**Kick-off: self-propelled pallet stretch wrapper**

Warehouses without room for a turntable still wrap tall pallets by hand. They need a battery cart that drives itself round a standing pallet and winds stretch film on from the floor up. We plan 300 a year.

**Work**
- Loads up to 1,800 mm high from the floor, film lapping onto the pallet (144 mm high).
- Any footprint from the 800 x 600 half pallet upward, with no setting for size.
- Film stretched by at least 250 %.
- At least 35 m/min along a load's sides; at least 55 m/min when an operator leads it between jobs.

**It must take**
- Film rolls 500 mm wide on a 76 mm core, up to 250 mm across and 16 kg.
- A 220 V socket for charging.
- A forklift, for loading onto a lorry.

**Ratings and limits**
- 24 V on board, 950 W of drive power in all, an 8-hour shift per charge.
- Parked with the wheels straight and a full roll on: 1,750 long, 1,450 wide, 2,600 high at most.
- 400 kg at most without film.
- Stable on a 5 degree slope with a full roll at the top.

**People and surroundings**
- It runs unattended where people walk. It must stop on touching someone, before a rigid part reaches them. Stop functions to PL d of ISO 13849-1.
- The film carriage must not drop if its drive fails.
- A dead machine must be movable by hand.
- Indoors, dry, dusty, 5 to 40 °C, smooth level concrete.

**Shop**
We are a packaging-machine builder with sheet metal, welding, machining, powder coating and assembly. Regular suppliers cover castings, forgings, plastic and rubber mouldings, formed sheet, extrusions, gears, springs, plating, electronics and standard drive parts.

**Design reasoning**

### What the load and the roll dictate

Film 500 mm wide must reach from the pallet to above 1,800 mm, so the roll has to climb. With its lower edge 59 mm off the floor and a stroke of 1,500, the upper edge reaches 559 + 1,488 = 2,047 mm where the upper limit trips. A telescopic mast would park lower, but a fixed one with its beacon stands 2,358 high, under the 2,600 allowed, and needs no second set of rails. The mast is fixed.

### Following a pallet of unknown size

A floor track suits one footprint only. A scanner with powered steering suits all, but needs a fourth motor, and the other three already take up the 950 W allowed. I let the load steer. A spring turns the front wheels toward it, and a 300 mm pneumatic wheel on the steering rolls along its side and pushes them back.

With the wheels straight the spring pulls 322 N (170 mm of stretch at 1.9 N/mm) on an arm of 59 mm: 19 N m. The feeler runs 373 mm ahead of the kingpin, so it presses on the load with about 51 N.

The wheelbase is 600. At 38 degrees the rear axle turns about a point 600/tan 38 = 768 mm to its right. A wheelbase of 800 would need 46 degrees for that, past the 45 degree lock. With 600, the inner rear wheel clears a 600 square load by an estimated 50 mm.

For leading by hand, an over-centre crank slackens the spring. That frees 24 J, so a one-way damper sits on the crank's shaft. A gas spring lifts the tiller upright when it is let go.

### Keeping upright with the film behind

Carriage, slide and a full roll weigh about 73 kg and hang 0.28 m behind the rear axle: 20 kg m. Two 31 kg lead-acid batteries 0.37 m ahead of it give back 23 kg m. A lithium pack of some 22 kg would give only 8, so here the weight is useful. Mast cover, top plate and carriage cover are aluminium because they sit high.

### Driving and stopping

A bought differential transaxle with a 400 W motor gives 40 N m on 250 mm wheels, or 320 N. Rolling takes about 88 N (2.5 % of 359 kg, with a full roll) and the film up to 70 N. At 79 rpm the cart makes 62 m/min, released only while a hand holds the tiller's button. In the cycle the drive is limited to 40, falling to 25 at full lock.

The spring brake holds 4 x 32 = 128 N m, or 1,020 N at the treads. The tyres pass on about 900, which slows 359 kg at 2.5 m/s². From 40 m/min the cart stops in 0.667²/(2 x 2.5) = 89 mm plus 47 mm for 70 ms of reaction, about 135 in all. Led at 62 it needs 1.033²/(2 x 2.5) = 214 mm plus 72, about 285. A sprung bumper hoop 170 mm ahead of the straight steering fork would do for the cycle only, so it stands about 320 ahead. At the left lock the feeler's wheel passes it by some 23 mm, so there is little room for more.

Turned 37 degrees, the fork has about 160 mm, and the slowed cart needs an estimated 105. The led speed also falls as the fork turns, evenly from 62 when straight to 25 at the right lock. At 37 degrees it is 32, which takes 94 mm at the rear axle and about 120 at the fork. To the left it falls as fast, to 54 at 10 degrees. The steering sensor reads only some 13 degrees that way, so past 10 the led cart gets 25 at once.

### Raising the carriage, and catching it

A screw would lock itself, but at 54 mm/s a Tr20 x 4 must turn at 810 rpm, and over 1.7 m it whirls at about 670. A Tr30 x 6 would run, but weighs about 7.6 kg; an 08B chain weighs 2.6. A self-locking 200 W worm gear motor turns its 15-tooth sprocket at 17 rpm and is rated for 1,300 N at the chain, against about 720 N of weight.

The slide hangs on the chain by a pawl, which the pull holds back. If the chain parts, a spring swings the pawl into a rack of 20 mm pitch. Four acetal sliders run in two steel channels and are shimmed, because a welded mast is never quite straight.

### Stretching the film, not the load

A brake on the roll would stretch film too, but the cart would have to pull the whole stretching force, and it has only 320 N. So two 80 mm rubber rollers are geared together: 64 teeth on the slow one, 16 on the fast one, 4 to 1, which is 300 % stretch. A middle gear makes both turn the same way; standing 52 mm apart, they form no nip.

The 350 W motor gives 20 N m at 120 rpm. The fast roller then turns at 300 rpm and delivers 75 m/min, more than the cart's top speed. A sprung dancer sets the motor's speed and keeps the film between about 20 and 70 N.

The wheels on motor and slow roller are acetal on keyed steel hubs. The middle gear is loaded on both flanks and is C45, as is the pinion. Opening the door straightens the film path; shutting it folds the film in between the rollers.

### Making 300 a year

Laser-cut, bent and welded S235 suits the frame at this volume. The deck is 8 mm, most chassis plates 3 mm, the mast's sides 2.5 mm. Seats and threads are masked from the powder. Pivots are reamed after welding, since heat moves them.

Hood, shoulder, lid and panel bezel are vacuum-formed ABS, which asks for draft, round corners and room for shrinkage. The hood floats on five rubber bushes with 2 mm round the deck. Most shafts, the hubs and the bearing cups are turned. Wheels, motors, chain, switches and controls are bought.

### Power and cables

The three drives add up to 950 W. Two 12 V, 100 Ah batteries hold 2,400 Wh. The charger sits in a side drawer and feeds the battery side of the isolator, so it charges with the machine locked off.

Tiller wires run inside the tube. The carriage's three cables hang in an energy chain inside the mast and leave through its slot in a flat steel duct. Stop button, bumper, door switch and the safety edge under the carriage drop two contactors and the brake.

### Assembly and service

Transaxle and steering go into the coated chassis from below. The mast is fitted out on its own and bolted on. Batteries, hood, panel, tiller, bumper and drawer follow, then the carriage, built up from its bottom plate. Lifting the lid gives access to the batteries; the mast cover then comes off with eight screws.

### Verdict on each target

- Height 1,800 and lap onto the pallet: met at the roll, 71 to 2,047 mm between the limits. How far the film narrows is to be tested.
- Half pallet: to be tested; 50 mm clearance is an estimate.
- Stretch 250 %: met by the gearing, 300 %. Whether the film slips on the rollers is to be tested.
- 35 and 55 m/min: 40 on the straights and 62 led, so met there. Corners are slower, down to 25. Not shown along the sides of small loads: there the wheels stay turned, and past 25 degrees the cart falls below 35. Its speed round the half pallet has to be worked out; if it is too low, the slowing must start later, and the hoop needs the room for that.
- Film roll: met for the core. A 250 mm roll passes the carriage cover by only 3 mm as it is lowered on, and the core's play on its rings takes 1 of them. Whether the spool pin's lean leaves enough has to be worked out; if not, the pin must stand further out.
- 220 V charging: met, 12 A charger.
- 24 V and 950 W: met.
- 8 hours: to be tested. Using 80 % of the charge allows a mean draw of 240 W.
- Size: met at about 1,680 x 1,290 x 2,358 over hoop, latch, feeler, full roll and beacon.
- 400 kg: met on paper. The specified mass is 325 kg, and adding up the pieces gives about 343.
- 5 degree slope: to be tested. The estimate is 9 degrees backward with the door open; sideways is open, and has to be worked out with the roll at the top.
- Stop on touch: to be tested at the front. In the cycle the figures leave 320 - 135 = 185 mm with the fork straight, and 160 - 105 = 55 with it turned, for the hoop to give before its switches open. Led, they leave 320 - 285 = 35 and 160 - 120 = 40. The lowered tiller's grip leads the hoop by only about 60 mm; whether the operator's heels stay clear is to be tested. Missed at the sides: the feeler arm, the spring's release lever and up to 28 mm of a full roll stand outside the bumper and sense nothing. There, safety scanners must stop the cart before arm, lever or roll reaches anyone; how they tell the load from a person has to be worked out.
- PL d: to be tested. Suitable relay and switches are chosen. Six of the relay's eight inputs are taken, which leaves two for the scanners. The assessment, which must take in the slowing on a turned fork, is still to be done.
- Dust and 5 to 40 °C: to be tested.
- No drop: to be tested. Worm and catch are provided; a drop test is due.
- Forklift: missed for common forks, 40 mm thick. The pockets are 146 x 36 inside, and a stud in the front one leaves about 129 of the width, so thick or wide forks won't enter. By estimate nearly all the weight rests on the rear fork. Both pockets must be taller and clear of the stud, and the rear one further back, so that the weight lies between the forks with a full roll on; the room beside drawer and transaxle has to be worked out.
- Moving by hand: to be tested. A knob at the rear frees the brake while it is held; pushing takes about 88 N plus the gearbox's drag.

One limit stays open. The feeler rides over steps of about 15 mm in the load's side and hooks on larger ones, so for ragged loads it must be set to a smooth height. Its spindle lets the wheel's middle stand only 80 to 245 mm off the floor, so a load that is ragged all through that band can't be wrapped. The buyer must be asked whether such loads occur; if so, the feeler needs a higher arm or a larger wheel.

The model below still has the low pockets, and no scanners. Both hold up its release, because people could be struck or the machine could tip on the forks.

design.py (build123d, millimetres) builds the pieces and their assembly, and ends with product, the parts list, where each made piece names the folder of its shop programs. Part 1 of 5:

FILE: design.py
"""Self-propelled pallet stretch wrapper. x runs rearward from the rear axle, y to the machine's right, z up from the floor."""
import functools
import math

from build123d import *


UP, DOWN = (Align.CENTER, Align.CENTER, Align.MIN), (Align.CENTER, Align.CENTER, Align.MAX)
X, Y, Z = Vector(1, 0, 0), Vector(0, 1, 0), Vector(0, 0, 1)
FLIP = Rot(180, 0, 0)


def on(x, y, z, way=Z, across=None):
    """The place at a point, with its z axis along way."""
    return Location(Plane((x, y, z), x_dir=across or (Y if abs(Vector(way).X) > 0.9 else X - way * X.dot(way)), z_dir=way))


def polar(radius, angle, centre=(0, 0)):
    return centre[0] + radius * math.cos(math.radians(angle)), centre[1] + radius * math.sin(math.radians(angle))


def side(y):
    """Stands a flat piece that is drawn in (x, z) with its underside at y; it grows toward -y."""
    return Location(Plane.XZ.offset(-y))


def across(x):
    """Stands a flat piece that is drawn in (y, z) with its underside at x; it grows toward +x."""
    return Location(Plane.YZ.offset(x))


# Standard parts
PITCH = {3: 0.5, 4: 0.7, 5: 0.8, 6: 1, 8: 1.25, 10: 1.5}
TAP_DRILL = {3: 2.5, 4: 3.3, 5: 4.2, 6: 5, 8: 6.8, 10: 8.5}
SOCKET = {3: (5.5, 2.5), 4: (7, 3), 5: (8.5, 4), 6: (10, 5), 8: (13, 6), 10: (16, 8)}  # head, key
BUTTON_HEAD = {3: (5.7, 1.65, 2), 4: (7.6, 2.2, 2.5), 5: (9.5, 2.75, 3)}  # head, its height, key
CLINCH_HOLE, STANDOFF_HOLE, SUNK_HEAD = 5.4, 4.2, 9  # for an M4 self-clinching nut, an M3 standoff and an M4 ISO 10642 screw
FLATS, BOLT_HEAD = {3: 5.5, 4: 7, 6: 10, 8: 13, 10: 16, 12: 18, 20: 30}, {6: 4, 8: 5.3, 10: 6.4}
BEARINGS = {6003: (17, 35, 10, 22.8), 6205: (25, 52, 15, 33.6), 6900: (10, 22, 6, 13.8)}  # bore, outside, width, inner ring
BUFFER, SENSOR_L = 7, 45
PRESS = 0.02  # what a bearing's seat is under size (N7); half that for the smallest, twice in acetal

# Body
HALF, NOSE_X, REAR_X, DECK_Z = 361.5, -400, 140.5, 320  # half width, centre of the round nose, rear face, underside of the deck
MAST_X0, MAST_X1, MAST_HALF, MAST_TOP = -138, 122, 140, 2210

# Hood, shoulder and lid. A row is one level line: half width, nose, rear, height at the rear, and how far it follows the seam's fall
HOOD_WALL, HOOD_CORNER, HOOD_EDGE, LID_EDGE, HOOD_Z = 3, 14, 7, 15, 317
FALL_FROM, FALL_SLOPE, FALL_BLEND = -90, 0.1, 120  # the seams run level behind and fall toward the nose
SEAM_Z, SEAT_Z, SEAT_FALL = 595, 673, 0.8
LAP, LAP_SLOPE = 14, 0.08  # the hood's rim, which is glued inside the shoulder
HOOD_FOOT = [(HALF + 0.4, NOSE_X - HALF - 0.4, REAR_X + 0.4, 305, 0), (HALF - 0.3, NOSE_X - HALF + 0.3, REAR_X - 0.3, 340, 0)]
HOOD_TOP = [(346.7, -730.6, 133, SEAM_Z, 1), (345.6, -727.3, 132.5, SEAM_Z + 22, 1), (343, -720, 131, SEAM_Z + 35, 0)]  # the lap is tapered, so that it seats whatever the shrinkage
HOOD_BELLY, HOOD_BELLY_RISE = 7, 60  # the nose is a little convex
CREASE_Z, CREASE_RISE, CREASE_SAG, CREASE_PROUD, CREASE_WIDTH = 385, 192, 45, 4, 10  # the swept ridge on each flank
SHOULDER = [(353, -741, 138.7, 500, 0), (350.3, -735, 136.4, SEAM_Z - 8, 1), (348.8, -730.5, 135.7, SEAM_Z + 22, 1),
            (296, -674, 108.5, SEAT_Z - 4.5, SEAT_FALL), (292, -670, 105, SEAT_Z - 1.5, SEAT_FALL), (287, -665, 100, SEAT_Z, SEAT_FALL)]
KERB, KERB_HIGH, OPENING = (281, -659, 90.5), 8, (258, -636, 67)  # the raised ring that locates the lid, and the hole in it
LID = [(288.4, -666.4, 98, 600, 0), (286.6, -664.6, 96.2, SEAT_Z - 6, SEAT_FALL), (285, -663, 94.6, SEAT_Z + 28, 0.95), (196, -550, 46, 800, 0)]
LID_CROWN, LID_CAMBER = [(-690, 662), (-590, 719), (-480, 751), (-350, 769), (-150, 776), (120, 764)], 14  # the top's middle line, and its drop 300 to each side
TAPE, TAPE_W, TAPE_T = (286.8, -664.8, 96.4), 4, 2  # foam tape on the seat, under the lid's rim
LID_Z, MAST_GAP, NOTCH_R = SEAT_Z + TAPE_T - 0.1, 4, 10
HOOD_SCREW_Z, HOOD_SCREW_ANGLES, HOOD_SCREW_Y = DECK_Z + 4, (130, 180, 230), 250
HOOD_PLAY, HOOD_HOLE = 2, 8  # the hood floats round the deck on five rubber bushes, which take up its shrinkage

# Chassis
DECK_T, PLATE_T, SILL_Z = 8, 3, 25
DECK_TOP, FRAME_HALF, FRAME_REAR = DECK_Z + DECK_T, HALF - HOOD_WALL - HOOD_PLAY, REAR_X - HOOD_WALL - HOOD_PLAY
POCKET, POCKET_X = (150, 40, 2, 4), (-465, -218)  # fork pockets: section, and their middles
POCKET_Z, POCKET_MITRE, FRONT_POCKET_L = DECK_Z - POCKET[1], 11, 683
BAY_X0, BAY_X1 = POCKET_X[0] + POCKET[0] / 2, POCKET_X[1] + POCKET[0] / 2 - PLATE_T  # the drawer's bay
BAND_T, BAND_ANGLE, BAND_TAIL = 3, 64, 12  # the strip round the nose
ARCH_R, SKIRT_Z = 130, 186
POST, POST_XY, POST_SCREW_Z, POCKET_STUD_XY = (40, 40, 3, 5), (-520, 305), POCKET_Z - 9, (-524, -322)
BOX_T, BOX_X0, BOX_Y0, BOX_Y1, BOX_Z0, BOX_Z1 = 3, -544, 270, 352, 28, 153  # the bumper switches' boxes
BAY_HOLE_Z, DECK_HOLE = 132, (-335, 160)  # cable ways
DECK_WINDOWS = [(-118, 100, -125, 125), (-110, 100, 205, 268), (-110, 100, -268, -205), (-275, -165, 20, 260), (-275, -165, -260, -20)]
HANGER_T, PAD_Y, AXLE_SHIM, AXLE_BOLT_X = 6, 282, 2, 42  # washers to suit fill the gap between the transaxle's pads and the welded hangers
HANGER_Y, HANGER_SCREW_XZ = PAD_Y + AXLE_SHIM, (120, 145)

# Drawer
FRONT_T, TRAY_T, TRAY_PLAY, TRAY_DEEP, TRAY_HIGH = 2, 2, 0.8, 420, 80
TRAY_X, TRAY_Z, TRAY_W = (BAY_X0 + BAY_X1) / 2, SILL_Z + PLATE_T, BAY_X1 - BAY_X0 - 2 * TRAY_PLAY
INLET_XZ, HANDLE_XZ, HANDLE_SCREWS = (-338, 294), (-288, 146), [(x, z) for x in (-32, 32) for z in (-14, 15)]
CHARGER, CHARGER_Y, RUNNER, MAGNET = (130, 220, 70), -150, (12, 4, 390), (20, 5)  # the runners keep the open drawer from tipping
CHARGER_STUDS = [(0, CHARGER_Y + FRAME_HALF + s * (CHARGER[1] / 2 + 7)) for s in (-1, 1)]  # on the tray
CHARGER_GLANDS, SHROUD_L = [Pos(-45, y, CHARGER[2] + 14) for y in (-85, 85, 55)], 48  # mains, 24 V and the inhibit contact; the charger is sealed and the inlet's back is shrouded
DRAWER_TRAVEL, DRAWER_STOP, MAGNET_X = 200, (-160, 68), 40  # a screw in each bulkhead runs in a slot of the tray
TRAY_EARTH, FRAME_EARTH = (-95, 60), (-95, 130)  # earth studs, on the tray and on the bay's floor

# Bumper
HOOP_X, HOOP_Y, HOOP_FLARE, HOOP_RUN, HOOP_T, HOOP_Z0, HOOP_Z1 = -554, 349, 8, 249, 1, 37, 163  # from the band's screws; the run leaves room to stop from 62 m/min, and clears the feeler's wheel at the left lock by 23
HOOP_R = (HOOP_Y + HOOP_RUN * math.sin(math.radians(HOOP_FLARE))) / math.cos(math.radians(HOOP_FLARE))
HOOP_SCREW_Z, TRIM_W, TRIM_H, TRIM_GRIP, TRIM_START = (68, 129), 14, 28, 16, 16
LEAF_T, LEAF_Z0, LEAF_Z1, LEAF_TAIL, KNUCKLE_D, KNUCKLE_BORE, KNUCKLE_X = 5, 36, 145, 100, 16, 11, -8
HINGE_SLEEVE = (10.5, 6.5, BOX_Z1 - BOX_Z0 - 2 * BOX_T)
HINGE = Pos(HOOP_X, HOOP_Y, 0) * Rot(0, 0, -HOOP_FLARE)
HINGE_PIN = (HINGE * Pos(KNUCKLE_X, -LEAF_T - KNUCKLE_D / 2, 0)).position
BUMPER_SWITCH_XY, BUMPER_SWITCH_SCREWS, BUMPER_SWING = (-470, 307), (-12, 12), 3  # a push on the band swings the leaves' tails onto the plungers
LEAF_STOP_D, LEAF_STOP_L = 12, 50  # the tails meet these before the plungers bottom
LEAF_STOP = (Pos(HINGE_PIN) * Rot(0, 0, -BUMPER_SWING) * Pos(-HINGE_PIN) * HINGE * Pos(LEAF_TAIL - 10, -LEAF_T - LEAF_STOP_D / 2, 0)).position

# Wheels and transaxle
REAR_D, FRONT_D, WHEEL_W, TREAD, WHEEL_Y = 250, 200, 50, 8, 322
AXLE_Z, HUB_L, TRACTION_MOTOR_XZ = REAR_D / 2, 46, (-68, 92)
BRAKE_PIVOT, BRAKE_SWING, BRAKE_ROD_L = (-30, 269, AXLE_Z + TRACTION_MOTOR_XZ[1]), 6, 180  # the brake's hand release, whose knob stands behind the rear plate

# Batteries
BATTERY, BATTERY_X, BATTERY_Y, BATTERY_GAP = (172, 330, 220), -373, -95, 14  # well forward, against the raised carriage
BATTERY_PAN_T, BATTERY_RODS, BATTERY_ROD_L, BATTERY_BAR = 2, (-100, 100), 250, (50, 250, 6)
BATTERY_R, BATTERY_PLAY, BATTERY_STRIP = 8, 3, 20  # a sponge strip round each case takes up the difference between makes
BATTERY_Z, BATTERY_RIM, TERMINAL_Y = DECK_TOP + BATTERY_PAN_T, BATTERY_PAN_T + BATTERY_PLAY, 130

# Steering. Its pieces are drawn with the kingpin at the origin and the front toward -x
KINGPIN_X, STEERED, STEER_LOCK = -600, 37, 45
CHEEK_T, CHEEK_Y, CHEEK_Z0, FORK_TOP, FORK_REAR = 8, 31, 108, 256, 122
FORK_OUT, LOCK_D, LOCK_Z, LOCK_ARM = CHEEK_Y + CHEEK_T, 30, FORK_TOP - 20, 100  # at each lock the fork's tail meets a post under the deck
LOCK = (Pos(KINGPIN_X, 0, 0) * Rot(0, 0, STEER_LOCK) * Pos(LOCK_ARM, FORK_OUT + LOCK_D / 2, 0)).position
STEP_X, STEP_Z, RISER_X, STEP_T, CROWN_T = -233, 216, -116, 6, 12
FRONT_Y, FRONT_Z, NOSE_BOLT, NOSE_TUBE = 75, FRONT_D / 2, (-313, 103), (14, 10)  # the wheels' inner faces
HOUSING_D, HOUSING_Z0, HOUSING_Z1, KINGPIN_BORE = 70, 272, 375, 10
LEVER_T, LEVER_Z, LEVER_W, LEVER_R, LEVER_ANGLE, LEVER_FLATS = 8, HOUSING_Z1 + 1, 30, 60, 146, 21
FLATS_Z, SPACER_TUBE = LEVER_Z - 0.2, (32, 26)
# The spring's far end hangs on a crank that lies past centre at both its stops. A lever outside the hood's right side throws it over, for steering by hand
RELEASE_XY, RELEASE_ANGLE, RELEASE_SWING, PAST_CENTRE, RELEASE_R, RELEASE_L, RELEASE_W = (-423, 265), 46, 180, 10, 55, 160, 24
RELEASE_D, RELEASE_FLATS, RELEASE_OUTER_D, RELEASE_HOLE, RELEASE_BUSH, RELEASE_END = 16, 12, 20, 25, (28, 28), 162  # the lever passes the hood at more than a finger's 25
RELEASE_MOUTH, RELEASE_KNOB_R = 133, RELEASE_L - RELEASE_W / 2  # along the shaft, just outside the hood; and along the lever
# A one-way damper on the shaft takes the spring's 24 J as it slackens, so that the lever rises at under 40 rpm, and runs free while the lever is pulled down
DAMPER_D, DAMPER_T, DAMPER_FLANGE, DAMPER_ROTOR, DAMPER_FLATS, DAMPER_GAP, DAMPER_SCREWS = 70, 11.5, 2.5, 30, 17, 20, [(0, s * 41) for s in (-1, 1)]
STOP_R, STOP_HEAD = 40, SOCKET[8][0]
SPRING_Z, SPRING_PIN_D, SPRING_GROOVE_D, SPRING_HEAD_D, STEER_SPRING = 412, 12, 9, 18, (4, 36, 42.25, 222)  # wire, outside, coils (the hooks are crossed), free length
SPRING_PIN_L = SPRING_Z - LEVER_Z
RELEASE_COLLAR = SPRING_PIN_L + RELEASE_BUSH[1] + 1  # where the release shaft steps up behind its bush
DAMPER_FLATS_END = RELEASE_COLLAR + DAMPER_T + 2
# The lever's hub is an eccentric. An analogue sensor reads the steering angle off it: its gap is 5 with the wheels straight and 1.2 at the right lock
CAM_R, CAM_THROW, CORNER_WAY, CORNER_MIDDLE, CORNER_GAP = 34, 5, 250, 24, 3  # the sensor's bearing from the kingpin, and its gap in the middle of the working angles
CAM_XY, CORNER_Z = polar(CAM_THROW, CORNER_WAY - LEVER_ANGLE + CORNER_MIDDLE + 90), LEVER_Z + LEVER_T / 2
CORNER_BRACKET, CORNER_REACH = (32, 5), 18  # width and thickness, and how far the sensor stands out of it

# Tiller, drawn from its pivot
PIVOT_X, PIVOT_Z, TILLER_LEAN, TILLER_SWING, TILLER_FOOT = -264, 143, 4, 50, 30
TILLER_TUBE, TILLER_MOVES = (40, 60, 2, 4), [("FEED", TILLER_FOOT + 386), ("BEND", 35, 480), ("FEED", 180)]
PIVOT_D, SLEEVE_D, BAR_D, WIRE_HOLE_D, WIRE_HOLE_Z = 16, 22, 12, 10, 25
PIVOT_PLAY, PLUG_T = 0.4, 12  # end play on each side, and the plug that backs the tube where it meets its stop
HEAD_TUBE, HEAD_L, HEAD_CAP_T, HEAD_BUTTON_Y = (50, 100, 2, 20), 100, 2, 23
LOOP_D, LOOP_Y, LOOP_Z0, LOOP_Z1, LOOP_R = 16, 132, -108, 33, 36
LOOP_MOVES = [("FEED", LOOP_Y - LOOP_R - HEAD_TUBE[1] / 2), ("BEND", 90, LOOP_R), ("FEED", LOOP_Z1 - LOOP_Z0 - 2 * LOOP_R), ("BEND", 90, LOOP_R), ("FEED", LOOP_Y - LOOP_R - TILLER_TUBE[1] / 2)]
LUG_T, LUG_Y, LUG_DROP, STRUT_L = 6, 4, 20, 201  # the gas spring's lugs

# Feeler
ARM_TUBE, ARM_X, ARM_Z, ARM_ANGLE, STUB_L = (40, 40, 3, 5), -60, 205, 60, 110  # the wheel runs 373 ahead of the kingpin and 715 beside it, so that the rear wheel clears a 600 square load by 50
ARM_MOVES = [("FEED", 85), ("BEND", 50, 120), ("FEED", 80), ("TURN", -90), ("BEND", 30, 120), ("FEED", 125), ("TURN", 180), ("BEND", 30, 120), ("FEED", 160)]
FLANGE_T, FLANGE_SCREWS = 8, [(ARM_X - 6, ARM_Z + 31), (ARM_X + 34, ARM_Z + 31), (ARM_X + 64, ARM_Z + 7)]  # two lie over the arm, where its load pulls
CLAMP_L, CLAMP_HOLE, SPINDLE_D, SPINDLE_UP, SPINDLE_DOWN = 60, 26, 25, 120, 45  # the spindle's free lengths over and under the clamp
FEELER_D, FEELER_W, FEELER_HUB = 300, 90, 70

STEER = Pos(KINGPIN_X, 0, 0) * Rot(0, 0, -STEERED)
TILLER = STEER * Pos(PIVOT_X, 0, PIVOT_Z) * Rot(0, TILLER_LEAN, 0)
LEVER = Pos(KINGPIN_X, 0, 0) * Rot(0, 0, LEVER_ANGLE - STEERED)
RELEASE = on(*RELEASE_XY, SPRING_Z, Vector(*polar(1, RELEASE_ANGLE + 90)), Vector(*polar(1, RELEASE_ANGLE)))  # z runs outward along the shaft, y down
CRANK = RELEASE * Rot(0, 0, PAST_CENTRE)
STRUT_PIN = (Pos(PIVOT_X, 0, PIVOT_Z) * Rot(0, TILLER_LEAN, 0) * Pos(0, 0, -TILLER_FOOT - LUG_DROP)).position
DOWN_STOP = (Pos(PIVOT_X, 0, PIVOT_Z) * Rot(0, TILLER_LEAN - TILLER_SWING, 0) * Pos((TILLER_TUBE[0] + BAR_D) / 2, 0, 8 - TILLER_FOOT)).position

# Mast
MAST_T, MAST_FOOT_T, CAP_T, TOP_FRAME_T, MAST_COVER_T = 2.5, 8, 3, 6, 3
MAST_Z0, MAST_Z1 = DECK_TOP + MAST_FOOT_T, MAST_TOP - CAP_T
MAST_SEAM = 1470  # two lengths, welded and ground flush, because the brake is 1250 long
FRONT_LIP, REAR_LIP, MAST_COVER_Z0 = 110, 78, 700  # the cover ends under the lid, and comes off with only the lid lifted
COVER_SCREW_Y, COVER_SCREW_Z, KEY_XZ = 121, (MAST_COVER_Z0 + 30, 1130, MAST_SEAM + 100, MAST_Z1 - 100), (-45, 1145)  # flush screws, and the key switch on the right face
ISOLATOR_XZ, ISOLATOR_DEEP = (-48, 995), 56  # the battery isolator, on the right face, above the hood's way off
MAST_BOLTS = [(x, s * 168) for x in (-110, 95) for s in (-1, 1)]
CAP_SCREWS = [(x, s * 123) for x in (-120, 107) for s in (-1, 1)]
WALL_X, WALL_T = -14, 4  # the wall between the electrics and the lift
WALL_WINDOWS = [(-90, 90, z0, z1) for z0, z1 in ((1070, 1280), (1340, 1560), (1620, 1830))]  # all behind the electrical plate, so that no hand reaches the chain
WALL_HOLES, BATTERY_LEAD_XZ = [(-116, 1400), (-90, 2170)], (-80, 620)  # cable ways
RAIL, RAIL_Y, GUARD = (40, 30, 3), 108, (20, 120, 2, 2.5)  # the guard is a box tube; its two slots are 18 wide, and leave cheeks and duct 4.5 a side for the welded mast's bow
GUARD_X, GUARD_SCREWS = MAST_X1 - GUARD[0], [(y, z) for z in (MAST_Z0 + 10, MAST_Z1 - 10) for y in (-16, 16)]
RAIL_X = MAST_X1 - MAST_T - RAIL[0] / 2
BEACON_X, BEACON_D, BEACON_BASE, BEACON_H, BEACON_SCREWS = 36, 84, 44, 148, [polar(26, a) for a in (60, 180, 300)]

# Lift
STROKE, CHAIN_X, CHAIN_PITCH, CHAIN_LINKS, SPROCKET_TEETH = 1500, 22, 12.7, 288, 15  # chain 08B-1
SPROCKET_R, CHAIN_SPAN = CHAIN_PITCH / 2 / math.sin(math.pi / SPROCKET_TEETH), (CHAIN_LINKS - SPROCKET_TEETH) * CHAIN_PITCH / 2
DRIVE_Z, DRIVE_BOLTS, SPROCKET_HUB = 400, [(y, z) for y in (-32, 32) for z in (-32, 32)], 24
IDLER_Z, TENSIONER_T, TENSIONER_Y = DRIVE_Z + CHAIN_SPAN, 12, 50
SLIDE_T, SLIDE_X0, SLIDE_X1, SLIDE_PLATE_T, SLIDE_PLATE_TOP = 8, 76, 142, 10, 585
SLIDE_Y = (GUARD[1] / 2 + REAR_LIP - SLIDE_T) / 2  # each cheek runs in the middle of its slot
SLIDE_Z0, SLIDE_Z1 = MAST_Z0 + BUFFER, MAST_Z1 - BUFFER - STROKE
SLIDER_H, SLIDER_PLAY, SLIDER_SCREW_Z, SLIDER_SEAT, SLIDER_POCKET, SHIM_T = 50, 0.5, 12, 14.4, 19, 1  # shims are chosen to suit the welded rails
FLANGE_PLAY = 1  # a side, between the rail's flanges; the overhung carriage always leans its sliders on one of them, so this does not rattle
SLIDER_Z = (SLIDE_Z0 + 35, SLIDE_Z1 - 35)
LINK_L, LINK_T, LINK_HIGH, LINK_HALF = 23.3, 1.5, 8.9, 18  # the plates of a K2 attachment link for 08B-1
LINK_HOLES = [(CHAIN_PITCH, s * CHAIN_PITCH / 2) for s in (-1, 1)]
ANCHOR_Z, ANCHOR_T, ANCHOR_X, ANCHOR_Y, LINK_BLOCK = 500, 12, 3, SPROCKET_R + LINK_HIGH, (42, 28)
# Fall catch. The slide hangs on the chain by a pawl, which the pull holds back against the anchor's edge. If the chain or its link lets go,
# a spring swings the pawl into a rack on the mast's right side, until the link block lands on the anchor
PAWL_Y, PAWL_T, PAWL_SWING, PAWL_PIN, PAWL_HEEL, PAWL_TIP, PAWL_PLAY = 76, 10, 18, 10, 2, (28, -52), 0.5  # heel and tip are measured from the pin
PAWL_LUG_T, PAWL_LUG_R, PAWL_POCKET, PAWL_SPRING = 8, 12, (9, 33), (1.3, 8.5, 19, 53)  # the spring's pocket; wire, outside, coils, free length: 82 to 45 N
PAWL_RISE = (PAWL_Y - ANCHOR_Y) * math.sin(math.radians(PAWL_SWING)) + LINK_BLOCK[1] / 2 * math.cos(math.radians(PAWL_SWING))
LINK_Z, OVERRUN = ANCHOR_Z + ANCHOR_T + PAWL_RISE, 12  # the limits trip so far ahead of the buffers
RACK_T, RACK_TIP, RACK_DEEP, RACK_PITCH, RACK_LAND, RACK_TEETH, RACK_Z = 5, 110, 10, 20, 4, 74, 510  # the teeth stand 6 off the pawl's tip, which goes 9 into them
LIFT_LIMITS = [(52, ANCHOR_Z + OVERRUN), (46, LINK_Z + LINK_BLOCK[1] / 2 + STROKE - OVERRUN)]
CARRIAGE_BOLTS, CARRIAGE_LEAD = [(s * 36, z) for s in (-1, 1) for z in (370, 560)], (SLIDE_Y + SLIDE_T / 2, 478)
DUCT, DUCT_X = (25, 9, 1, 2), (GUARD_X - 4, SLIDE_X1 + 4)  # the carriage's three cables pass the mast's slot inside this flat tube
CARRIER, CARRIER_WALL, CARRIER_R, CARRIER_X, CARRIER_Z, CARRIER_TOP, CARRIER_END = (30, 20), 3, 75, 57, 428, 1250, 28  # the energy chain hangs in a U behind the lift chain
CARRIER_Y, CARRIER_SCREW_X = SLIDE_Y - CARRIER[1] / 2 - CARRIER_R, [CARRIER_X + s * 7 for s in (-1, 1)]
CARRIER_BACK = CARRIER_Y - CARRIER_R - CARRIER[1] / 2

# Panel, drawn from its middle on the mast's left face
PANEL_XZ, BEZEL, BEZEL_FACE, BEZEL_SKIRT, BEZEL_HIGH, BEZEL_WALL = (6, 1308), (240, 366), (190, 320), 17, 35, 2.5
SCREEN, SCREEN_CUT, SCREEN_Y, GLASS = (144, 192), (132, 184), 42, (86, 156)
SCREEN_DEEP, CLAMP_T, FORMED_PLAY = 28, 2, 0.12
PANEL_GRIP = BEZEL_WALL + FORMED_PLAY
SCREEN_SCREWS = [Rot(0, 0, a) * Pos(SCREEN_CUT[0] / 2 - 10, y, -SCREEN_DEEP) for a in (0, 180) for y in (-60, 60)]
BUTTON_Y, BUTTON_X, BUTTON_HOLE, BUTTON_KEY, CONTACT_DEEP = -112, (-56, 2, 62), 22.5, 3.2, 42  # holes to IEC 60947-5-1, with the notch against turning
KEY_BLOCKS = (-12, 12)  # the key's third position works two more contact blocks, for the PLC and for the safety relay
BEZEL_SCREWS = [(-60, -BEZEL[1] / 2, -Y), (60, -BEZEL[1] / 2, -Y), (-60, BEZEL[1] / 2, Y), (60, BEZEL[1] / 2, Y)]
PANEL = side(-MAST_HALF) * Pos(*PANEL_XZ, 0)

# Electrical plate, drawn from its middle as seen from the front
GEAR_PLATE, GEAR_PLATE_Z, GEAR_PLATE_GAP = (190, 980, 2), 1510, 10
GEAR_PLATE_SCREWS = [(x, y) for x in (-88, 88) for y in (-475, -200, 80, 475)]
BREAKER, CONTACTOR, DC_DRIVE, PLC, SAFETY_RELAY = (36, 80, 70), (56, 80, 75), (130, 86, 45), (130, 100, 75), (45, 80, 75)
UNITS = {"main": ((-55, -425), BREAKER), "charge": ((0, -425), BREAKER), "control": ((55, -425), BREAKER),
         "contactor 1": ((-52, -305), CONTACTOR), "contactor 2": ((8, -305), CONTACTOR), "fuses": ((62, -305), BREAKER),
         "traction": ((0, -185), DC_DRIVE), "lift": ((0, -65), DC_DRIVE), "stretch": ((0, 55), DC_DRIVE), "PLC": ((0, 177), PLC),
         "safety": ((-30, 295), SAFETY_RELAY), "edge": ((40, 295), BREAKER)}
BOARD_XY, LANE_X = (0, 410), -124
BOARD, BOARD_HOLES, BOARD_GAP = (120, 80, 1.6), [(x, y) for x in (-55, 55) for y in (-35, 35)], 10
PLUGS, PLUG_H = {"supply": (-40, -30), "brake": (0, -30), "coil 1": (20, -30), "coil 2": (40, -30), "link": (-20, 30), "safety": (10, 30), "beacon": (36, 30)}, 12
GEAR = on(WALL_X - GEAR_PLATE_GAP, 0, GEAR_PLATE_Z, -X, -Y)

# Carriage
CAR_X0, CAR_X1, CAR_Y0, CAR_Y1 = SLIDE_X1 + SLIDE_PLATE_T, 418, -168, 228
BOTTOM_Z, BOTTOM_T, TOP_Z, TOP_T = 34, 6, 589, 8
FLOOR_Z, TOP_FACE = BOTTOM_Z + BOTTOM_T, TOP_Z + TOP_T
BACK_T, BACK_FLANGE, BACK_INSET, PILLAR_D, BOSS_L = 3, 38, 8, 20, 40
EDGE_W, EDGE_H, EDGE_HOLE, EDGE_LEAD_XY = 15, 18, 26, (CAR_X0 + 9, 110)  # the safety edge runs flush with the whole rim, covers the spool's tongue, and hangs 10 lower than any screw
END_FLOAT = 2  # rollers, door and dancer are located at the bottom plate, and have this much room at the top of the welded frame
COVER_T, COVER_R, COVER_Z0, COVER_TOP, COVER_SCREW_X = 1.5, 5, 587, 652, (CAR_X0 + 12, CAR_X1 - 10)
PHOTOCELL_XZ, TOP_LEAD_XY, JUNCTION, JUNCTION_XY = (380, 624), (190, 45), (36, 52, 22), (190, 120)

# Pre-stretch. With the door open the film is laid straight over the rear sides of the entry idler and both rollers, and round the dancer out to the right.
# Shutting the door pushes its two idlers in between them, and folds the film into a W. The rollers turn the same way, 52 apart
MODULE, MOTOR_TEETH, WHEEL_TEETH, MIDDLE_TEETH, PINION_TEETH = 2.5, 40, 64, 40, 16
BACKLASH, GEAR_Z, GEAR_HUB, GEAR_W, GEAR_BORE = 0.25, 609, 6, 24, 16  # the hubs clear the cups' screws by 4, twice the frame's float
HUB_D, HUB_SPIGOT, HUB_SCREWS = 62, 30, [polar(23, a) for a in (45, 135, 225, 315)]
GEAR_KEYWAY, KEYWAY_TOP = (5, 5, GEAR_Z + 3, GEAR_Z + 28), GEAR_BORE / 2 + 2.3  # DIN 6885: width, floor, from, to; and the hub's
SLOW_XY, MOTOR_ANGLE, MIDDLE_ANGLE, FAST_ANGLE = (322, -10), 210, 111, 7
STRETCH_MOTOR_XY, MOTOR_SCREWS = polar(MODULE * (MOTOR_TEETH + WHEEL_TEETH) / 2, MOTOR_ANGLE, SLOW_XY), [polar(40, a) for a in (45, 135, 225, 315)]
MIDDLE_XY, STUB_SPIGOT = polar(MODULE * (WHEEL_TEETH + MIDDLE_TEETH) / 2, MIDDLE_ANGLE, SLOW_XY), 11.5
FAST_XY = polar(MODULE * (MIDDLE_TEETH + PINION_TEETH) / 2, FAST_ANGLE, MIDDLE_XY)
ROLLER_D, CORE_D, CORE_WALL, ROLLER_Z0, ROLLER_Z1 = 80, 70, 3, 52, 568
CORE_SEAT, PLUG, PLUG_PRESS, JOURNAL_FLANGE = 65, 20, 0.08, 3  # each journal is pressed into a bored seat, up to its flange
CUP_D, CUP_SPIGOT, CUP_FLANGE, CUP_SCREWS = 66, 44, 5, [polar(27, a) for a in (90, 210, 330)]
SHIELD_T, SHIELD_X, SHIELD_TABS, SHIELD_SCREWS = 3, 265, (-12, 68), [(250, 0), (250, 56)]  # a clear guard closes the rollers off from the front
SHIELD = [(346, -132), (SHIELD_X, -100), (SHIELD_X, 80), (292, 103), (306, 148)]  # it ends 7 from the entry idler and 6 from the fast roller

# Door, dancer and idlers
ARM_T, BUSH_FLANGE = 3, 4
LOW_ARM_Z, HIGH_ARM_Z = FLOOR_Z + BUSH_FLANGE, TOP_Z - END_FLOAT - BUSH_FLANGE - ARM_T
IDLER_D, IDLER_BORE, IDLER_Z0, IDLER_L, DOOR_IDLERS, ENTRY_XY = 30, 20, 50, 520, [(288, -68), (305, 67)], (368, -130)
ROD_L = HIGH_ARM_Z - LOW_ARM_Z - ARM_T
ENTRY_FOOT = (TOP_Z - FLOOR_Z - ROD_L) / 2
IDLER_SPACER, BUSH_BORE = (13, 10.2), 12.15
DOOR_XY, DOOR_X, DOOR_Y0, DOOR_SWING, DOOR_EYE, DOOR_SLOTS = (380, 200), 412, -160, 90, 16, range(88, 560, 26)
DOOR_SPINE, FINGER, DOOR_TUBE, DOOR_TUBE_XY = 378, 14, (30, 30, 2, 4), (391, 166)  # the tube keeps the door from twisting, and a hand from the fast roller's rear side
LATCH_XY, LATCH_Z, LATCH_STROKE, LATCH_BOLT, LATCH_CATCH, LATCH_RAMP = (397, -122), 520, 8, (14, 10), 5, 30  # a slam latch, pressed down from outside
LATCH_SCREWS, DOOR_SENSOR_XY = [(s * 11, LATCH_Z + z) for s in (-1, 1) for z in (-24, 30)], (DOOR_SPINE + 8, -143)
DOOR_STOPS = [(DOOR_IDLERS[1][0] - FINGER - STOP_HEAD / 2, DOOR_IDLERS[1][1]), (DOOR_XY[0] - 24, DOOR_XY[1])]
STOP_SLEEVE = (STOP_HEAD, 8.4, 5)  # with these the stops of door and dancer reach 4 below the arms, twice the frame's float
DANCER_XY, DANCER_ANGLE, DANCER_SWING, DANCER_R, DANCER_W, DANCER_D = (268, 140), 115, 30, 60, 24, 12  # the film pulls the arm clockwise
DANCER_Z, HOOK_R, HOOK_ANGLE = BOTTOM_Z - 0.5, 40, 80  # the shaft's foot, and the arm's tail for the spring
DANCER_ANCHOR, DANCER_SPRING_Z, DANCER_SPRING = (229, 26), 566.5, (2.5, 16, 30, 102)  # wire, outside, coils, free length: 20 to 70 N in the film
HOOK_HEAD_Z, ANCHOR_SLEEVE = DANCER_SPRING_Z - 1.5, (12, 6.4, 8)  # the spring lies on the heads of its two screws, and the anchor's nut clamps a sleeve to the top plate
DANCER_SENSOR_XY = polar(34, DANCER_ANGLE + 7, DANCER_XY)  # the arm's edge sweeps across its face
BOSSES = [(CAR_X0 + BACK_T + PILLAR_D / 2, y) for y in (-142, 0, 202)]
DANCER = Pos(*DANCER_XY, 0) * Rot(0, 0, DANCER_ANGLE)

# Spool and film
SPOOL_XY, SPOOL_D, SPOOL_DISC = (283, -298), 74, 110  # the rings take film cores of 75 and 76
FELT_T, FELT_SQUEEZE = 8, 0.8  # the felt drags on the disc, so that the roll doesn't overrun
ROLL_Z, SPOOL_TOP, RING_H, SPOOL_TUBE, SPOOL_SEAT, SPOOL_SPIGOT, SPOOL_SPACER = 54, 290, 38, (50, 46), 47, 15, (22, 18)
ROLL_D, ROLL_L, ROLL_CORE = 200, 500, (98, 76, 510)


def block(x0, x1, y0, y1, z0, z1, mode=Mode.ADD):
    with Locations(((x0 + x1) / 2, (y0 + y1) / 2, (z0 + z1) / 2)):
        Box(abs(x1 - x0), abs(y1 - y0), abs(z1 - z0), mode=mode)


def post(place, d, length, mode=Mode.ADD):
    """A cylinder that rises from a place."""
    with Locations(place):
        Cylinder(d / 2, length, align=UP, mode=mode)


def drill(d, depth, *places):
    """Holes that go in against each place's z axis."""
    with Locations(*places):
        Cylinder(d / 2, depth, align=DOWN, mode=Mode.SUBTRACT)


def window(x0, x1, y0, y1, radius=0, mode=Mode.SUBTRACT):
    with Locations(((x0 + x1) / 2, (y0 + y1) / 2)):
        RectangleRounded(abs(x1 - x0), abs(y1 - y0), radius, mode=mode) if radius else Rectangle(abs(x1 - x0), abs(y1 - y0), mode=mode)


def holes(d, points):
    with Locations(*points):
        Circle(d / 2, mode=Mode.SUBTRACT)


def shape(*corners, mode=Mode.ADD):
    """A face through corners (x, y) or (x, y, radius)."""
    face = Face(Wire.make_polygon([c[:2] for c in corners]))
    for x, y, radius in (c for c in corners if len(c) == 3):
        face = face.fillet_2d(radius, [face.vertices().sort_by_distance((x, y, 0))[0]])
    add(face if face.normal_at().Z > 0 else -face, mode=mode)


def spin(*profile, mode=Mode.ADD):
    """Revolves a half section of (diameter, z) or (diameter, z, radius) about Z."""
    with BuildSketch(Plane.XZ) as section:
        shape(*[(p[0] / 2, *p[1:]) for p in profile])
    revolve(section.sketch, axis=Axis.Z, mode=mode)


def folded(t, radius, *line):
    """The section of a bent sheet: one face runs along line, and the metal lies to its left."""
    p = [Vector(*q) for q in line]
    ways = [(b - a).normalized() for a, b in zip(p, p[1:])]
    near, far = [], []
    for k, q in enumerate(p):
        a, b = ways[max(k - 1, 0)], ways[min(k, len(ways) - 1)]
        inner, turn = q + Z.cross(a + b) * (t / (1 + a.dot(b))), a.cross(b).Z
        near.append((q.X, q.Y, radius + t * (turn > 0))[:2 + (abs(turn) > 0.01)])
        far.append((inner.X, inner.Y, radius + t * (turn < 0))[:2 + (abs(turn) > 0.01)])
    shape(*near, *far[::-1])


def box_tube(w, h, wall, radius):
    with BuildSketch() as section:
        RectangleRounded(w, h, radius)
        RectangleRounded(w - 2 * wall, h - 2 * wall, radius - wall, mode=Mode.SUBTRACT)
    return section.sketch


def sawn(section, length):
    with BuildPart() as piece:
        extrude(section, amount=length)
    return piece.part


def ring(outer, inner, length):
    with BuildPart() as piece:
        Cylinder(outer / 2, length, align=UP)
        if inner:
            Hole(inner / 2)
    return piece.part


def stations(moves):
    """The places along a bent bar that starts at the origin along z. A move is ("FEED", length), ("TURN", angle) or ("BEND", angle, radius), toward its x."""
    places = [Location()]
    for kind, size, *radius in moves:
        step = Pos(0, 0, size) if kind == "FEED" else Rot(0, 0, size) if kind == "TURN" else Pos(radius[0], 0, 0) * Rot(0, size, 0) * Pos(-radius[0], 0, 0)
        places.append(places[-1] * step)
    return places


def bend(section, moves):
    face = section.face()
    for (kind, size, *radius), place in zip(moves, stations(moves)):
        if kind == "FEED":
            add(Solid.extrude(face, Z * size).moved(place))
        elif kind == "BEND":
            add(Solid.revolve(face, size, Axis((radius[0], 0, 0), Y)).moved(place))
        else:
            face = face.rotate(Axis.Z, -size)


def keyway(width, floor, z0, z1):
    """A seat with round ends for a parallel key (DIN 6885), on the +x side of a shaft."""
    with BuildSketch(Plane.YZ.offset(floor)) as seat:
        with Locations((0, (z0 + z1) / 2)):
            SlotOverall(z1 - z0, width, rotation=90)
    extrude(seat.sketch, amount=10, mode=Mode.SUBTRACT)


def tapped(d, depth, place):
    """A blind hole: thread to depth, and the tap drill 3 pitches further."""
    drill(d, depth, place)
    drill(TAP_DRILL[d], depth + 3 * PITCH[d], place)


# Standard parts
def make_socket_screw(d, length):  # ISO 4762
    head, key = SOCKET[d]
    with BuildPart() as screw:
        spin((0, -length), (d - 1, -length), (d, 0.5 - length), (d, 0), (head, 0), (head, 0.9 * d), (head - 0.2 * d, d), (0, d))
        with BuildSketch(Plane.XY.offset(d)):
            RegularPolygon(key / 2, 6, major_radius=False)
        extrude(amount=-0.55 * d, mode=Mode.SUBTRACT)
    return screw.part


def make_button_screw(d, length):  # ISO 7380
    head, high, key = BUTTON_HEAD[d]
    with BuildPart() as screw:
        spin((0, -length), (d - 1, -length), (d, 0.5 - length), (d, 0), (head, 0), (head, 0.2 * high), (0.72 * head, high, 0.5 * high), (0, high))
        with BuildSketch(Plane.XY.offset(high)):
            RegularPolygon(key / 2, 6, major_radius=False)
        extrude(amount=-0.6 * high, mode=Mode.SUBTRACT)
    return screw.part


def make_sunk_screw(length):  # ISO 10642, M4
    with BuildPart() as screw:
        spin((0, -length), (3.2, -length), (4, 0.4 - length), (4, -2.48), (8.96, 0), (0, 0))
        with BuildSketch():
            RegularPolygon(1.25, 6, major_radius=False)
        extrude(amount=-1.5, mode=Mode.SUBTRACT)
    return screw.part


def make_clinch_nut():  # M4
    with BuildPart() as nut:
        spin((4, -0.9), (CLINCH_HOLE, -0.9), (CLINCH_HOLE, 0), (7.9, 0), (7.9, 2), (4, 2))
    return nut.part


def make_bolt(d, length):  # ISO 4017
    with BuildPart() as bolt:
        with BuildSketch():
            RegularPolygon(FLATS[d] / 2, 6, major_radius=False)
        extrude(amount=BOLT_HEAD[d])
        spin((0, -length), (d - 1, -length), (d, 0.5 - length), (d, 0), (0, 0))
    return bolt.part


def make_nut(d, high):
    with BuildPart() as nut:
        with BuildSketch():
            RegularPolygon(FLATS[d] / 2, 6, major_radius=False)
            holes(d, [(0, 0)])
        extrude(amount=high)
    return nut.part


def make_shoulder_screw(d, length, thread, tail, head, high):  # ISO 7379
    with BuildPart() as screw:
        spin((0, -tail), (thread, -tail), (thread, 0), (d - 0.03, 0), (d - 0.03, length), (head, length), (head, length + high), (0, length + high))
        with BuildSketch(Plane.XY.offset(length + high)):
            RegularPolygon(d / 4, 6, major_radius=False)
        extrude(amount=-0.6 * high, mode=Mode.SUBTRACT)
    return screw.part


def make_inner_ring(size):
    bore, _, wide, land = BEARINGS[size]
    with BuildPart() as race:
        spin((bore, 0.4), (bore + 0.8, 0), (land, 0), (land, wide), (bore + 0.8, wide), (bore, wide - 0.4))
    return race.part


def make_outer_ring(size):
    _, seat, wide, land = BEARINGS[size]
    with BuildPart() as race:
        spin((land + 0.5, 0), (seat - 0.8, 0), (seat, 0.4), (seat, wide - 0.4), (seat - 0.8, wide), (land + 0.5, wide))
    return race.part


def make_wheel_bearing(length):
    """The inner rings of a wheel's two bearings, with the sleeve between them."""
    with BuildPart() as sleeve:
        spin((20, 0.5), (21, 0), (30, 0), (30, length), (21, length), (20, length - 0.5))
    return sleeve.part


def make_key(width, high, length):  # DIN 6885 A
    with BuildPart() as key:
        with BuildSketch():
            SlotOverall(length, width)
        extrude(amount=high)
        chamfer(key.edges().group_by(Axis.Z)[0] + key.edges().group_by(Axis.Z)[-1], 0.3 if width > 5 else 0.2)
    return key.part


def make_lock_nut(d, high, collar):  # ISO 10511
    with BuildPart() as nut:
        add(make_nut(d, high))
        spin((d, high), (FLATS[d] - 0.7, high), (FLATS[d] - min(2.3, 0.35 * d), collar), (d, collar))
    return nut.part


def make_grommet(hole, sheet):
    with BuildPart() as grommet:
        spin((hole - 4, -2), (hole + 3, -2, 1), (hole + 3, 0), (hole, 0), (hole, sheet), (hole + 3, sheet), (hole + 3, sheet + 2, 1), (hole - 4, sheet + 2))
    return grommet.part


def make_buffer():
    with BuildPart() as buffer:
        spin((0, 0), (20, 0), (20, -3), (16.8, -BUFFER), (0, -BUFFER))
    return buffer.part


def make_sensor(length):
    """An M12 x 1 barrel; its face is at z = 0 and looks toward -z."""
    with BuildPart() as sensor:
        spin((0, 0), (11, 0), (12, 0.5), (12, length - 3), (8, length), (0, length))
    return sensor.part


def fall(x):
    return FALL_SLOPE * (math.hypot(max(FALL_FROM - x, 0), FALL_BLEND) - FALL_BLEND)


def level(half, nose, rear, z, follow):
    """Points along a level line, from the right rear corner round the nose to the left one."""
    side = [(rear - HOOD_CORNER + (nose + half - rear + HOOD_CORNER) * k / 8, half) for k in range(8)]
    bow = [polar(half, 90 + 11.25 * k, (nose + half, 0)) for k in range(17)]
    corner = [polar(HOOD_CORNER, a, (rear - HOOD_CORNER, half - HOOD_CORNER)) for a in (0, 45)]
    return [Vector(x, y, z - follow * fall(x)) for x, y in [*corner, *side, *bow, *[(x, -y) for x, y in (corner + side)[::-1]]]]


def hood_levels():
    """The hood's level lines, with the two that bound the ridge."""
    low, high = level(*HOOD_FOOT[-1]), level(*HOOD_TOP[0])
    under, over = [], []
    for a, b in zip(low, high):
        run, nose = max(a.X - NOSE_X, 0) / (REAR_X - NOSE_X), (max(NOSE_X - a.X, 0) / HALF) ** 2
        z = CREASE_Z + CREASE_RISE * run + CREASE_SAG * run * (1 - run) * min(4 * run, 1) + HOOD_BELLY_RISE * nose
        proud = CREASE_PROUD * math.sin(math.pi * min(run / 0.97, 1)) ** 2
        under.append(a + (b - a) * ((z - a.Z) / (b.Z - a.Z)) + Y * math.copysign(proud, a.Y) - X * HOOD_BELLY * nose)
        over.append(a + (b - a) * ((z + CREASE_WIDTH - a.Z) / (b.Z - a.Z)) - X * HOOD_BELLY * nose)
    return [level(*HOOD_FOOT[0]), low, under, over, *[level(*row) for row in HOOD_TOP]]


def inward(levels, wall):
    """The same lines on the inner face of the wall; the first and the last stay level."""
    inner = []
    for k, line in enumerate(levels):
        inner.append([])
        for i, p in enumerate(line):
            along = {0: Y, 2: -X, len(line) - 3: X, len(line) - 1: Y}.get(i) or line[i + 1] - line[i - 1]
            a, b = [(levels[j + 1][i] - levels[j][i]).cross(along).normalized() for j in (max(k - 1, 0), min(k, len(levels) - 2))]
            inner[-1].append(p + ((a + b) * (wall / (1 + a.dot(b))) if 0 < k < len(levels) - 1 else Vector(a.X, a.Y, 0) * (wall / (1 - a.Z ** 2))))
    return inner


def lofted(levels, *rounds):
    """The solid through level lines; a round is (which line, radius)."""
    wires = [Wire([Edge.make_three_point_arc(*p[:3]), Edge.make_spline(p[2:-2], parameters=list(range(len(p) - 4))), Edge.make_three_point_arc(*p[-3:]), Edge.make_line(p[-1], p[0])]) for p in levels]
    solid = Solid.make_loft(wires, ruled=True)
    for k, radius in rounds:
        solid = solid.fillet(radius, [e for e in solid.edges() if wires[k].distance_to(e @ 0.5) < 0.01])
    return solid


def under_seam(z, follow):
    """All that lies under a seam."""
    line = Edge.make_spline([Vector(x, -400, z - follow * fall(x)) for x in range(-810, 200, 30)])
    a, b = line @ 0, line @ 1
    return Solid.extrude(Face(Wire([line, *Wire.make_polygon([b, (b.X, -400, 200), (a.X, -400, 200), a], close=False).edges()])), Y * 800)


def crown(drop):
    """All that lies over the lid's top, or over a face so far under it."""
    spine = Edge.make_spline([(x, 0, z) for x, z in LID_CROWN])
    points = [spine @ (k / 8) + (spine % (k / 8)).cross(-Y) * drop for k in range(9)]
    arcs = [Edge.make_three_point_arc(p - Y * 300 - Z * LID_CAMBER, p, p + Y * 300 - Z * LID_CAMBER) for p in points]
    return Solid.make_loft([Wire([a, *Wire.make_polygon([a @ 1, (p.X, 300, 900), (p.X, -300, 900), a @ 0], close=False).edges()]) for a, p in zip(arcs, points)])


@functools.cache
def hood_body(wall):
    """The bulge behind the mast is sawn off after forming, and leaves the opening with a lip on each side."""
    half = MAST_HALF + MAST_GAP + HOOD_WALL - wall
    with BuildPart() as body:
        for z, draft in ((HOOD_FOOT[0][3], 8), (HOOD_TOP[-1][3], -0.5)):
            with BuildSketch(Plane.XY.offset(z)):
                window(0, REAR_X + 8 + draft - wall, -half - draft, half + draft, mode=Mode.ADD)
        loft()
        add(lofted(inward(hood_levels(), wall) if wall else hood_levels()))
        fillet(body.edges().filter_by(lambda e: 120 < (e @ 0.5).X < REAR_X + 1 and abs((e @ 0.5).Y) < half + 9 and abs((e % 0.5).Z) > 0.9), 4 + wall)
    return body.part


@functools.cache
def shoulder_body(wall):
    (half, nose, rear), top = KERB, SEAT_Z + KERB_HIGH
    rows = [*SHOULDER, (*KERB, SEAT_Z, SEAT_FALL), (half - 7, nose + 7, rear - 7, top, SEAT_FALL), (half - 46, nose + 46, rear - 46, top, SEAT_FALL), (half - 66, nose + 90, rear - 66, top + 12, 0)]
    levels = [level(*row) for row in rows]
    return lofted(inward(levels, wall) if wall else levels, (2, HOOD_EDGE - wall), (6, 3.5 + wall), (7, 12 - wall))

@functools.cache
def lid_body(wall):
    levels = [level(*row) for row in LID]
    body = lofted(inward(levels, wall) if wall else levels, (2, HOOD_EDGE - wall)).cut(crown(wall)).solid()
    return body.fillet(LID_EDGE - wall, body.faces().filter_by(lambda f: f.normal_at().Z > 0.9).sort_by(SortBy.AREA)[-1].edges())


def notch_outline(gap):
    with BuildSketch(Plane.XY.offset(DECK_Z)) as notch:
        window(MAST_X0 - gap, REAR_X + 50, -MAST_HALF - gap, MAST_HALF + gap, NOTCH_R, Mode.ADD)
    return notch.sketch


def hood_screws():
    nose = [on(*polar(HALF + 0.1, a, (NOSE_X, 0)), HOOD_SCREW_Z, Vector(*polar(1, a))) for a in HOOD_SCREW_ANGLES]
    return nose + [on(REAR_X + 0.1, s * HOOD_SCREW_Y, HOOD_SCREW_Z, X) for s in (-1, 1)]


def make_hood():
    with BuildPart() as hood:
        add(hood_body(0))
        split(bisect_by=Plane.XY.offset(SEAM_Z + LAP), keep=Keep.BOTTOM)
        split(bisect_by=Plane((FALL_FROM, 0, SEAM_Z + LAP), z_dir=(-LAP_SLOPE, 0, 1)), keep=Keep.BOTTOM)
        block(-800, 200, -400, 400, HOOD_Z - 20, HOOD_Z, Mode.SUBTRACT)
        add(hood_body(HOOD_WALL), mode=Mode.SUBTRACT)
        block(REAR_X + 1, 200, -400, 400, HOOD_Z, SEAT_Z, Mode.SUBTRACT)
        drill(HOOD_HOLE, 10, *[p * Pos(0, 0, 2) for p in hood_screws()])
        drill(RELEASE_HOLE, 50, RELEASE * Pos(0, 0, RELEASE_MOUTH))
    return hood.part


def make_hood_bush():
    with BuildPart() as bush:
        spin((4, -HOOD_WALL - HOOD_PLAY), (HOOD_HOLE, -HOOD_WALL - HOOD_PLAY), (HOOD_HOLE, 0), (11, 0), (11, 2, 1), (4, 2))
    return bush.part


def shoulder_opening():
    half, nose, rear = OPENING
    with BuildSketch(Plane.XY.offset(SEAM_Z)) as opening:
        shape((rear, -half, 20), (rear, half, 20), (nose + half, half), (nose + half, -half))
        with Locations((nose + half, 0)):
            Circle(half)
    return opening.sketch


def make_shoulder():
    with BuildPart() as shoulder:
        add(shoulder_body(0))
        add(under_seam(SEAM_Z, 1), mode=Mode.SUBTRACT)
        add(shoulder_body(HOOD_WALL), mode=Mode.SUBTRACT)
        extrude(shoulder_opening(), amount=200, mode=Mode.SUBTRACT)
        extrude(notch_outline(3 * MAST_GAP), amount=600, mode=Mode.SUBTRACT)
    return shoulder.part


def make_lid_tape():
    half, nose, rear = TAPE
    with BuildPart() as tape:
        for inset, mode in ((0, Mode.ADD), (TAPE_W, Mode.SUBTRACT)):
            add(lofted([level(half - inset, nose + inset, rear - inset, z, 0) for z in (SEAM_Z, SEAT_Z + 20)]), mode=mode)
        add(under_seam(SEAT_Z + TAPE_T, SEAT_FALL), mode=Mode.INTERSECT)
        add(under_seam(SEAT_Z, SEAT_FALL), mode=Mode.SUBTRACT)
        extrude(notch_outline(4 * MAST_GAP), amount=600, mode=Mode.SUBTRACT)
    return tape.part


def make_lid():
    with BuildPart() as lid:
        add(lid_body(0))
        add(under_seam(LID_Z, SEAT_FALL), mode=Mode.SUBTRACT)
        add(lid_body(HOOD_WALL), mode=Mode.SUBTRACT)
        extrude(notch_outline(MAST_GAP), amount=600, mode=Mode.SUBTRACT)
    return lid.part


# Chassis
def make_deck():
    with BuildPart() as deck:
        with BuildSketch():
            shape((NOSE_X, -FRAME_HALF), (FRAME_REAR, -FRAME_HALF, 12), (FRAME_REAR, FRAME_HALF, 12), (NOSE_X, FRAME_HALF))
            with Locations((NOSE_X, 0)):
                Circle(FRAME_HALF)
            holes(HOUSING_D + 0.4, [(KINGPIN_X, 0)])
            for sides in DECK_WINDOWS:
                window(*sides, 15)
            holes(25, [DECK_HOLE])
            holes(8, MAST_BOLTS)
            holes(8, [(BATTERY_X, BATTERY_Y + y) for y in BATTERY_RODS])
        extrude(amount=DECK_T)
        for place in hood_screws():
            tapped(4, 16, Pos(0, 0, -DECK_Z) * place)
    return deck.part


def make_side_plate():
    with BuildPart() as plate:
        with BuildSketch():
            shape((BAY_X1 + PLATE_T, SILL_Z), (-108, SILL_Z), (-108, AXLE_Z), (0, SKIRT_Z), (FRAME_REAR, SKIRT_Z), (FRAME_REAR, HOOD_Z - 0.5), (FRAME_REAR - 14, HOOD_Z - 0.5), (FRAME_REAR - 14, DECK_Z), (BAY_X1 + PLATE_T, DECK_Z))
            holes(2 * ARCH_R, [(0, AXLE_Z)])
        extrude(amount=PLATE_T)
    return plate.part


def make_bulkhead():
    with BuildPart() as plate:
        with BuildSketch():
            window(-FRAME_HALF, FRAME_HALF, SILL_Z, POCKET_Z, mode=Mode.ADD)
            holes(22, [(s * BUMPER_SWITCH_XY[1], BAY_HOLE_Z) for s in (-1, 1)])
            holes(5, [DRAWER_STOP])
        extrude(amount=PLATE_T)
    return plate.part


def make_rear_plate():
    with BuildPart() as plate:
        with BuildSketch():
            window(PLATE_T - FRAME_HALF, FRAME_HALF - PLATE_T, SKIRT_Z, HOOD_Z - 0.5, mode=Mode.ADD)
            window(14 - FRAME_HALF, FRAME_HALF - 14, SKIRT_Z, DECK_Z, mode=Mode.ADD)
            window(-HANGER_Y - 20, HANGER_Y + 20, 70, SKIRT_Z + 20, 10, Mode.ADD)
            window(BRAKE_PIVOT[1] - 24, BRAKE_PIVOT[1] + 6, BRAKE_PIVOT[2] - 6, BRAKE_PIVOT[2] + 6, 5)
        extrude(amount=PLATE_T)
    return plate.part


def make_bay_floor():
    with BuildPart() as plate:
        with BuildSketch():
            Rectangle(BAY_X1 - BAY_X0, 2 * FRAME_HALF)
            holes(4, [FRAME_EARTH])
        extrude(amount=PLATE_T)
    return plate.part


def make_axle_hanger():
    with BuildPart() as plate:
        with BuildSketch():
            window(BAY_X1 + PLATE_T, FRAME_REAR - PLATE_T, AXLE_Z - 30, DECK_Z, mode=Mode.ADD)
            window(-25.5, 25.5, 0, AXLE_Z + 25.5, 25)
            window(-100, 90, AXLE_Z + 70, DECK_Z - 35, 20)
            holes(11, [(s * AXLE_BOLT_X, AXLE_Z) for s in (-1, 1)])
            holes(5, [HANGER_SCREW_XZ])
        extrude(amount=HANGER_T)
    return plate.part


def make_rear_pocket():
    return sawn(box_tube(*POCKET), 2 * FRAME_HALF)


def make_front_pocket():
    with BuildPart() as pocket:
        extrude(box_tube(*POCKET), amount=FRAME_HALF + 10, both=True)
        for s in (-1, 1):
            split(bisect_by=Plane((0, 0, s * FRONT_POCKET_L / 2), z_dir=(-math.tan(math.radians(POCKET_MITRE)), 0, s)), keep=Keep.BOTTOM)
    return pocket.part


def make_weld_stud():  # ISO 13918 PT, M5 x 16
    with BuildPart() as stud:
        spin((0, 0), (6.5, 0), (6.5, 1), (5, 1), (5, 15.5), (4, 16), (0, 16))
    return stud.part


def make_corner_post():
    with BuildPart() as tube:
        extrude(box_tube(*POST), amount=POCKET_Z - BOX_Z1)
        drill(5, POST[2], on(0, POST[1] / 2, POST_SCREW_Z - BOX_Z1, Y))
    return tube.part


def hoop(radius, angle, tail, *boxes):
    """A section, made of boxes (r0, r1, z0, z1), run round -x through twice the angle, with a straight tail at each end."""
    with BuildPart() as piece:
        for s in (1, -1):
            with BuildSketch(Plane.XZ.rotated((0, 0, 180 - s * angle))) as section:
                for k, (r0, r1, z0, z1, *corner) in enumerate(boxes):
                    window(radius + r0, radius + r1, z0, z1, *corner, mode=Mode.SUBTRACT if k else Mode.ADD)
            extrude(section.sketch, amount=s * tail)
            if s > 0:
                revolve(section.sketch, axis=Axis.Z, revolution_arc=2 * angle)
    return piece.part


def make_nose_band():
    return hoop(FRAME_HALF, BAND_ANGLE, BAND_TAIL, (-BAND_T, 0, POCKET_Z - 2, DECK_Z))


def make_switch_box():
    high = (BOX_Z1 - BOX_Z0) / 2
    with BuildPart() as box:
        with BuildSketch(Plane.YZ.offset(BOX_X0)):
            folded(BOX_T, 3, (BOX_Y0, -high), (BOX_Y1, -high), (BOX_Y1, high), (BOX_Y0, high))
        extrude(amount=BAY_X0 - PLATE_T - BOX_X0)
        for z in (-high, high - BOX_T):
            with BuildSketch(Plane.XY.offset(z)):
                shape((BOX_X0, HINGE_PIN.Y + 6.5), (HINGE_PIN.X - 8, HINGE_PIN.Y + 6.5, 6), (HINGE_PIN.X - 8, HINGE_PIN.Y - 12, 6), (BOX_X0, HINGE_PIN.Y - 20))
            extrude(amount=BOX_T)
        drill(6.6, 2 * high, Pos(HINGE_PIN.X, HINGE_PIN.Y, high))
        with BuildSketch():
            with Locations(*[(BUMPER_SWITCH_XY[0] + x, BUMPER_SWITCH_XY[1]) for x in BUMPER_SWITCH_SCREWS]):
                SlotOverall(12, 4.5, rotation=90)  # the switch is set to the leaf in these
        extrude(amount=high, both=True, mode=Mode.SUBTRACT)
    return box.part


def make_leaf_stop():
    return ring(LEAF_STOP_D, 0, LEAF_STOP_L)


def bay_cover():
    shape((BAY_X0 - 2, SILL_Z), (BAY_X1 + PLATE_T, SILL_Z), (BAY_X1 + PLATE_T, POCKET_Z - 2), (POCKET_X[1] - POCKET[0] / 2, POCKET_Z - 2), (POCKET_X[1] - POCKET[0] / 2, HOOD_Z - 1), (BAY_X0 - 2, HOOD_Z - 1))


def make_bay_cover():
    with BuildPart() as plate:
        with BuildSketch():
            bay_cover()
        extrude(amount=FRONT_T)
    return plate.part


def make_screw_block():
    with BuildPart() as piece:
        Box(12, 12, 20)
        drill(4, 12, on(6, 0, 0, X))
    return piece.part


# Drawer
def make_drawer_front():
    with BuildPart() as plate:
        with BuildSketch():
            bay_cover()
            with Locations(INLET_XZ):  # IEC 60320 C14 inlet
                RectangleRounded(27.5, 20, 2, mode=Mode.SUBTRACT)
                holes(3.4, [(-20, 0), (20, 0)])
            with Locations(HANDLE_XZ):
                holes(4.5, HANDLE_SCREWS)
        extrude(amount=FRONT_T)
    return plate.part


def pan(t, radius, w, length, high, ends=(0, 1)):
    """A sheet with its long sides and its ends folded up; x is across, y runs from 0 to length."""
    gap = t + radius
    with BuildSketch(Plane.XZ.offset(-gap * (0 in ends))) as long_way:
        folded(t, radius, (-w / 2, high), (-w / 2, 0), (w / 2, 0), (w / 2, high))
    extrude(long_way.sketch, amount=gap * len(ends) - length)
    with BuildSketch(Plane.YZ) as short_way:
        folded(t, radius, *[(0, high)] * (0 in ends), (0, 0), (length, 0), (length, high))
    extrude(short_way.sketch, amount=w / 2 - gap - t, both=True)


def make_drawer_tray():
    with BuildPart() as tray:
        pan(TRAY_T, 2, TRAY_W, TRAY_DEEP, TRAY_HIGH, ends=(1,))
        drill(4, TRAY_T, *[Pos(x, y, TRAY_T) for x, y in (*CHARGER_STUDS, TRAY_EARTH)])
        y, z = DRAWER_STOP[0] + FRAME_HALF, DRAWER_STOP[1] - TRAY_Z
        with BuildSketch(Plane.YZ) as slots:
            window(y - 6, y + DRAWER_TRAVEL + 2.5, z - 5, z + 5, 2, Mode.ADD)
        extrude(slots.sketch, amount=TRAY_W, both=True, mode=Mode.SUBTRACT)
    return tray.part


def make_drawer_runner():
    with BuildPart() as runner:
        Box(*RUNNER, align=UP)
    return runner.part


def make_handle_plate():
    with BuildPart() as plate:
        with BuildSketch():
            RectangleRounded(86, 46, 4)
            holes(4.5, HANDLE_SCREWS)
        extrude(amount=2)
        for y in (-21, 9, 21):  # pressed ribs
            post(on(-24, y, 2, X), 3, 48)
        for s in (-1, 1):  # the lugs that stop the bail when it is level
            block(s * 37, s * 42, 6, 20, 2, 8)
        post(on(-30, 1, 7, X), 12, 60)
        drill(7.2, 60, on(30, 1, 7, X))
    return plate.part
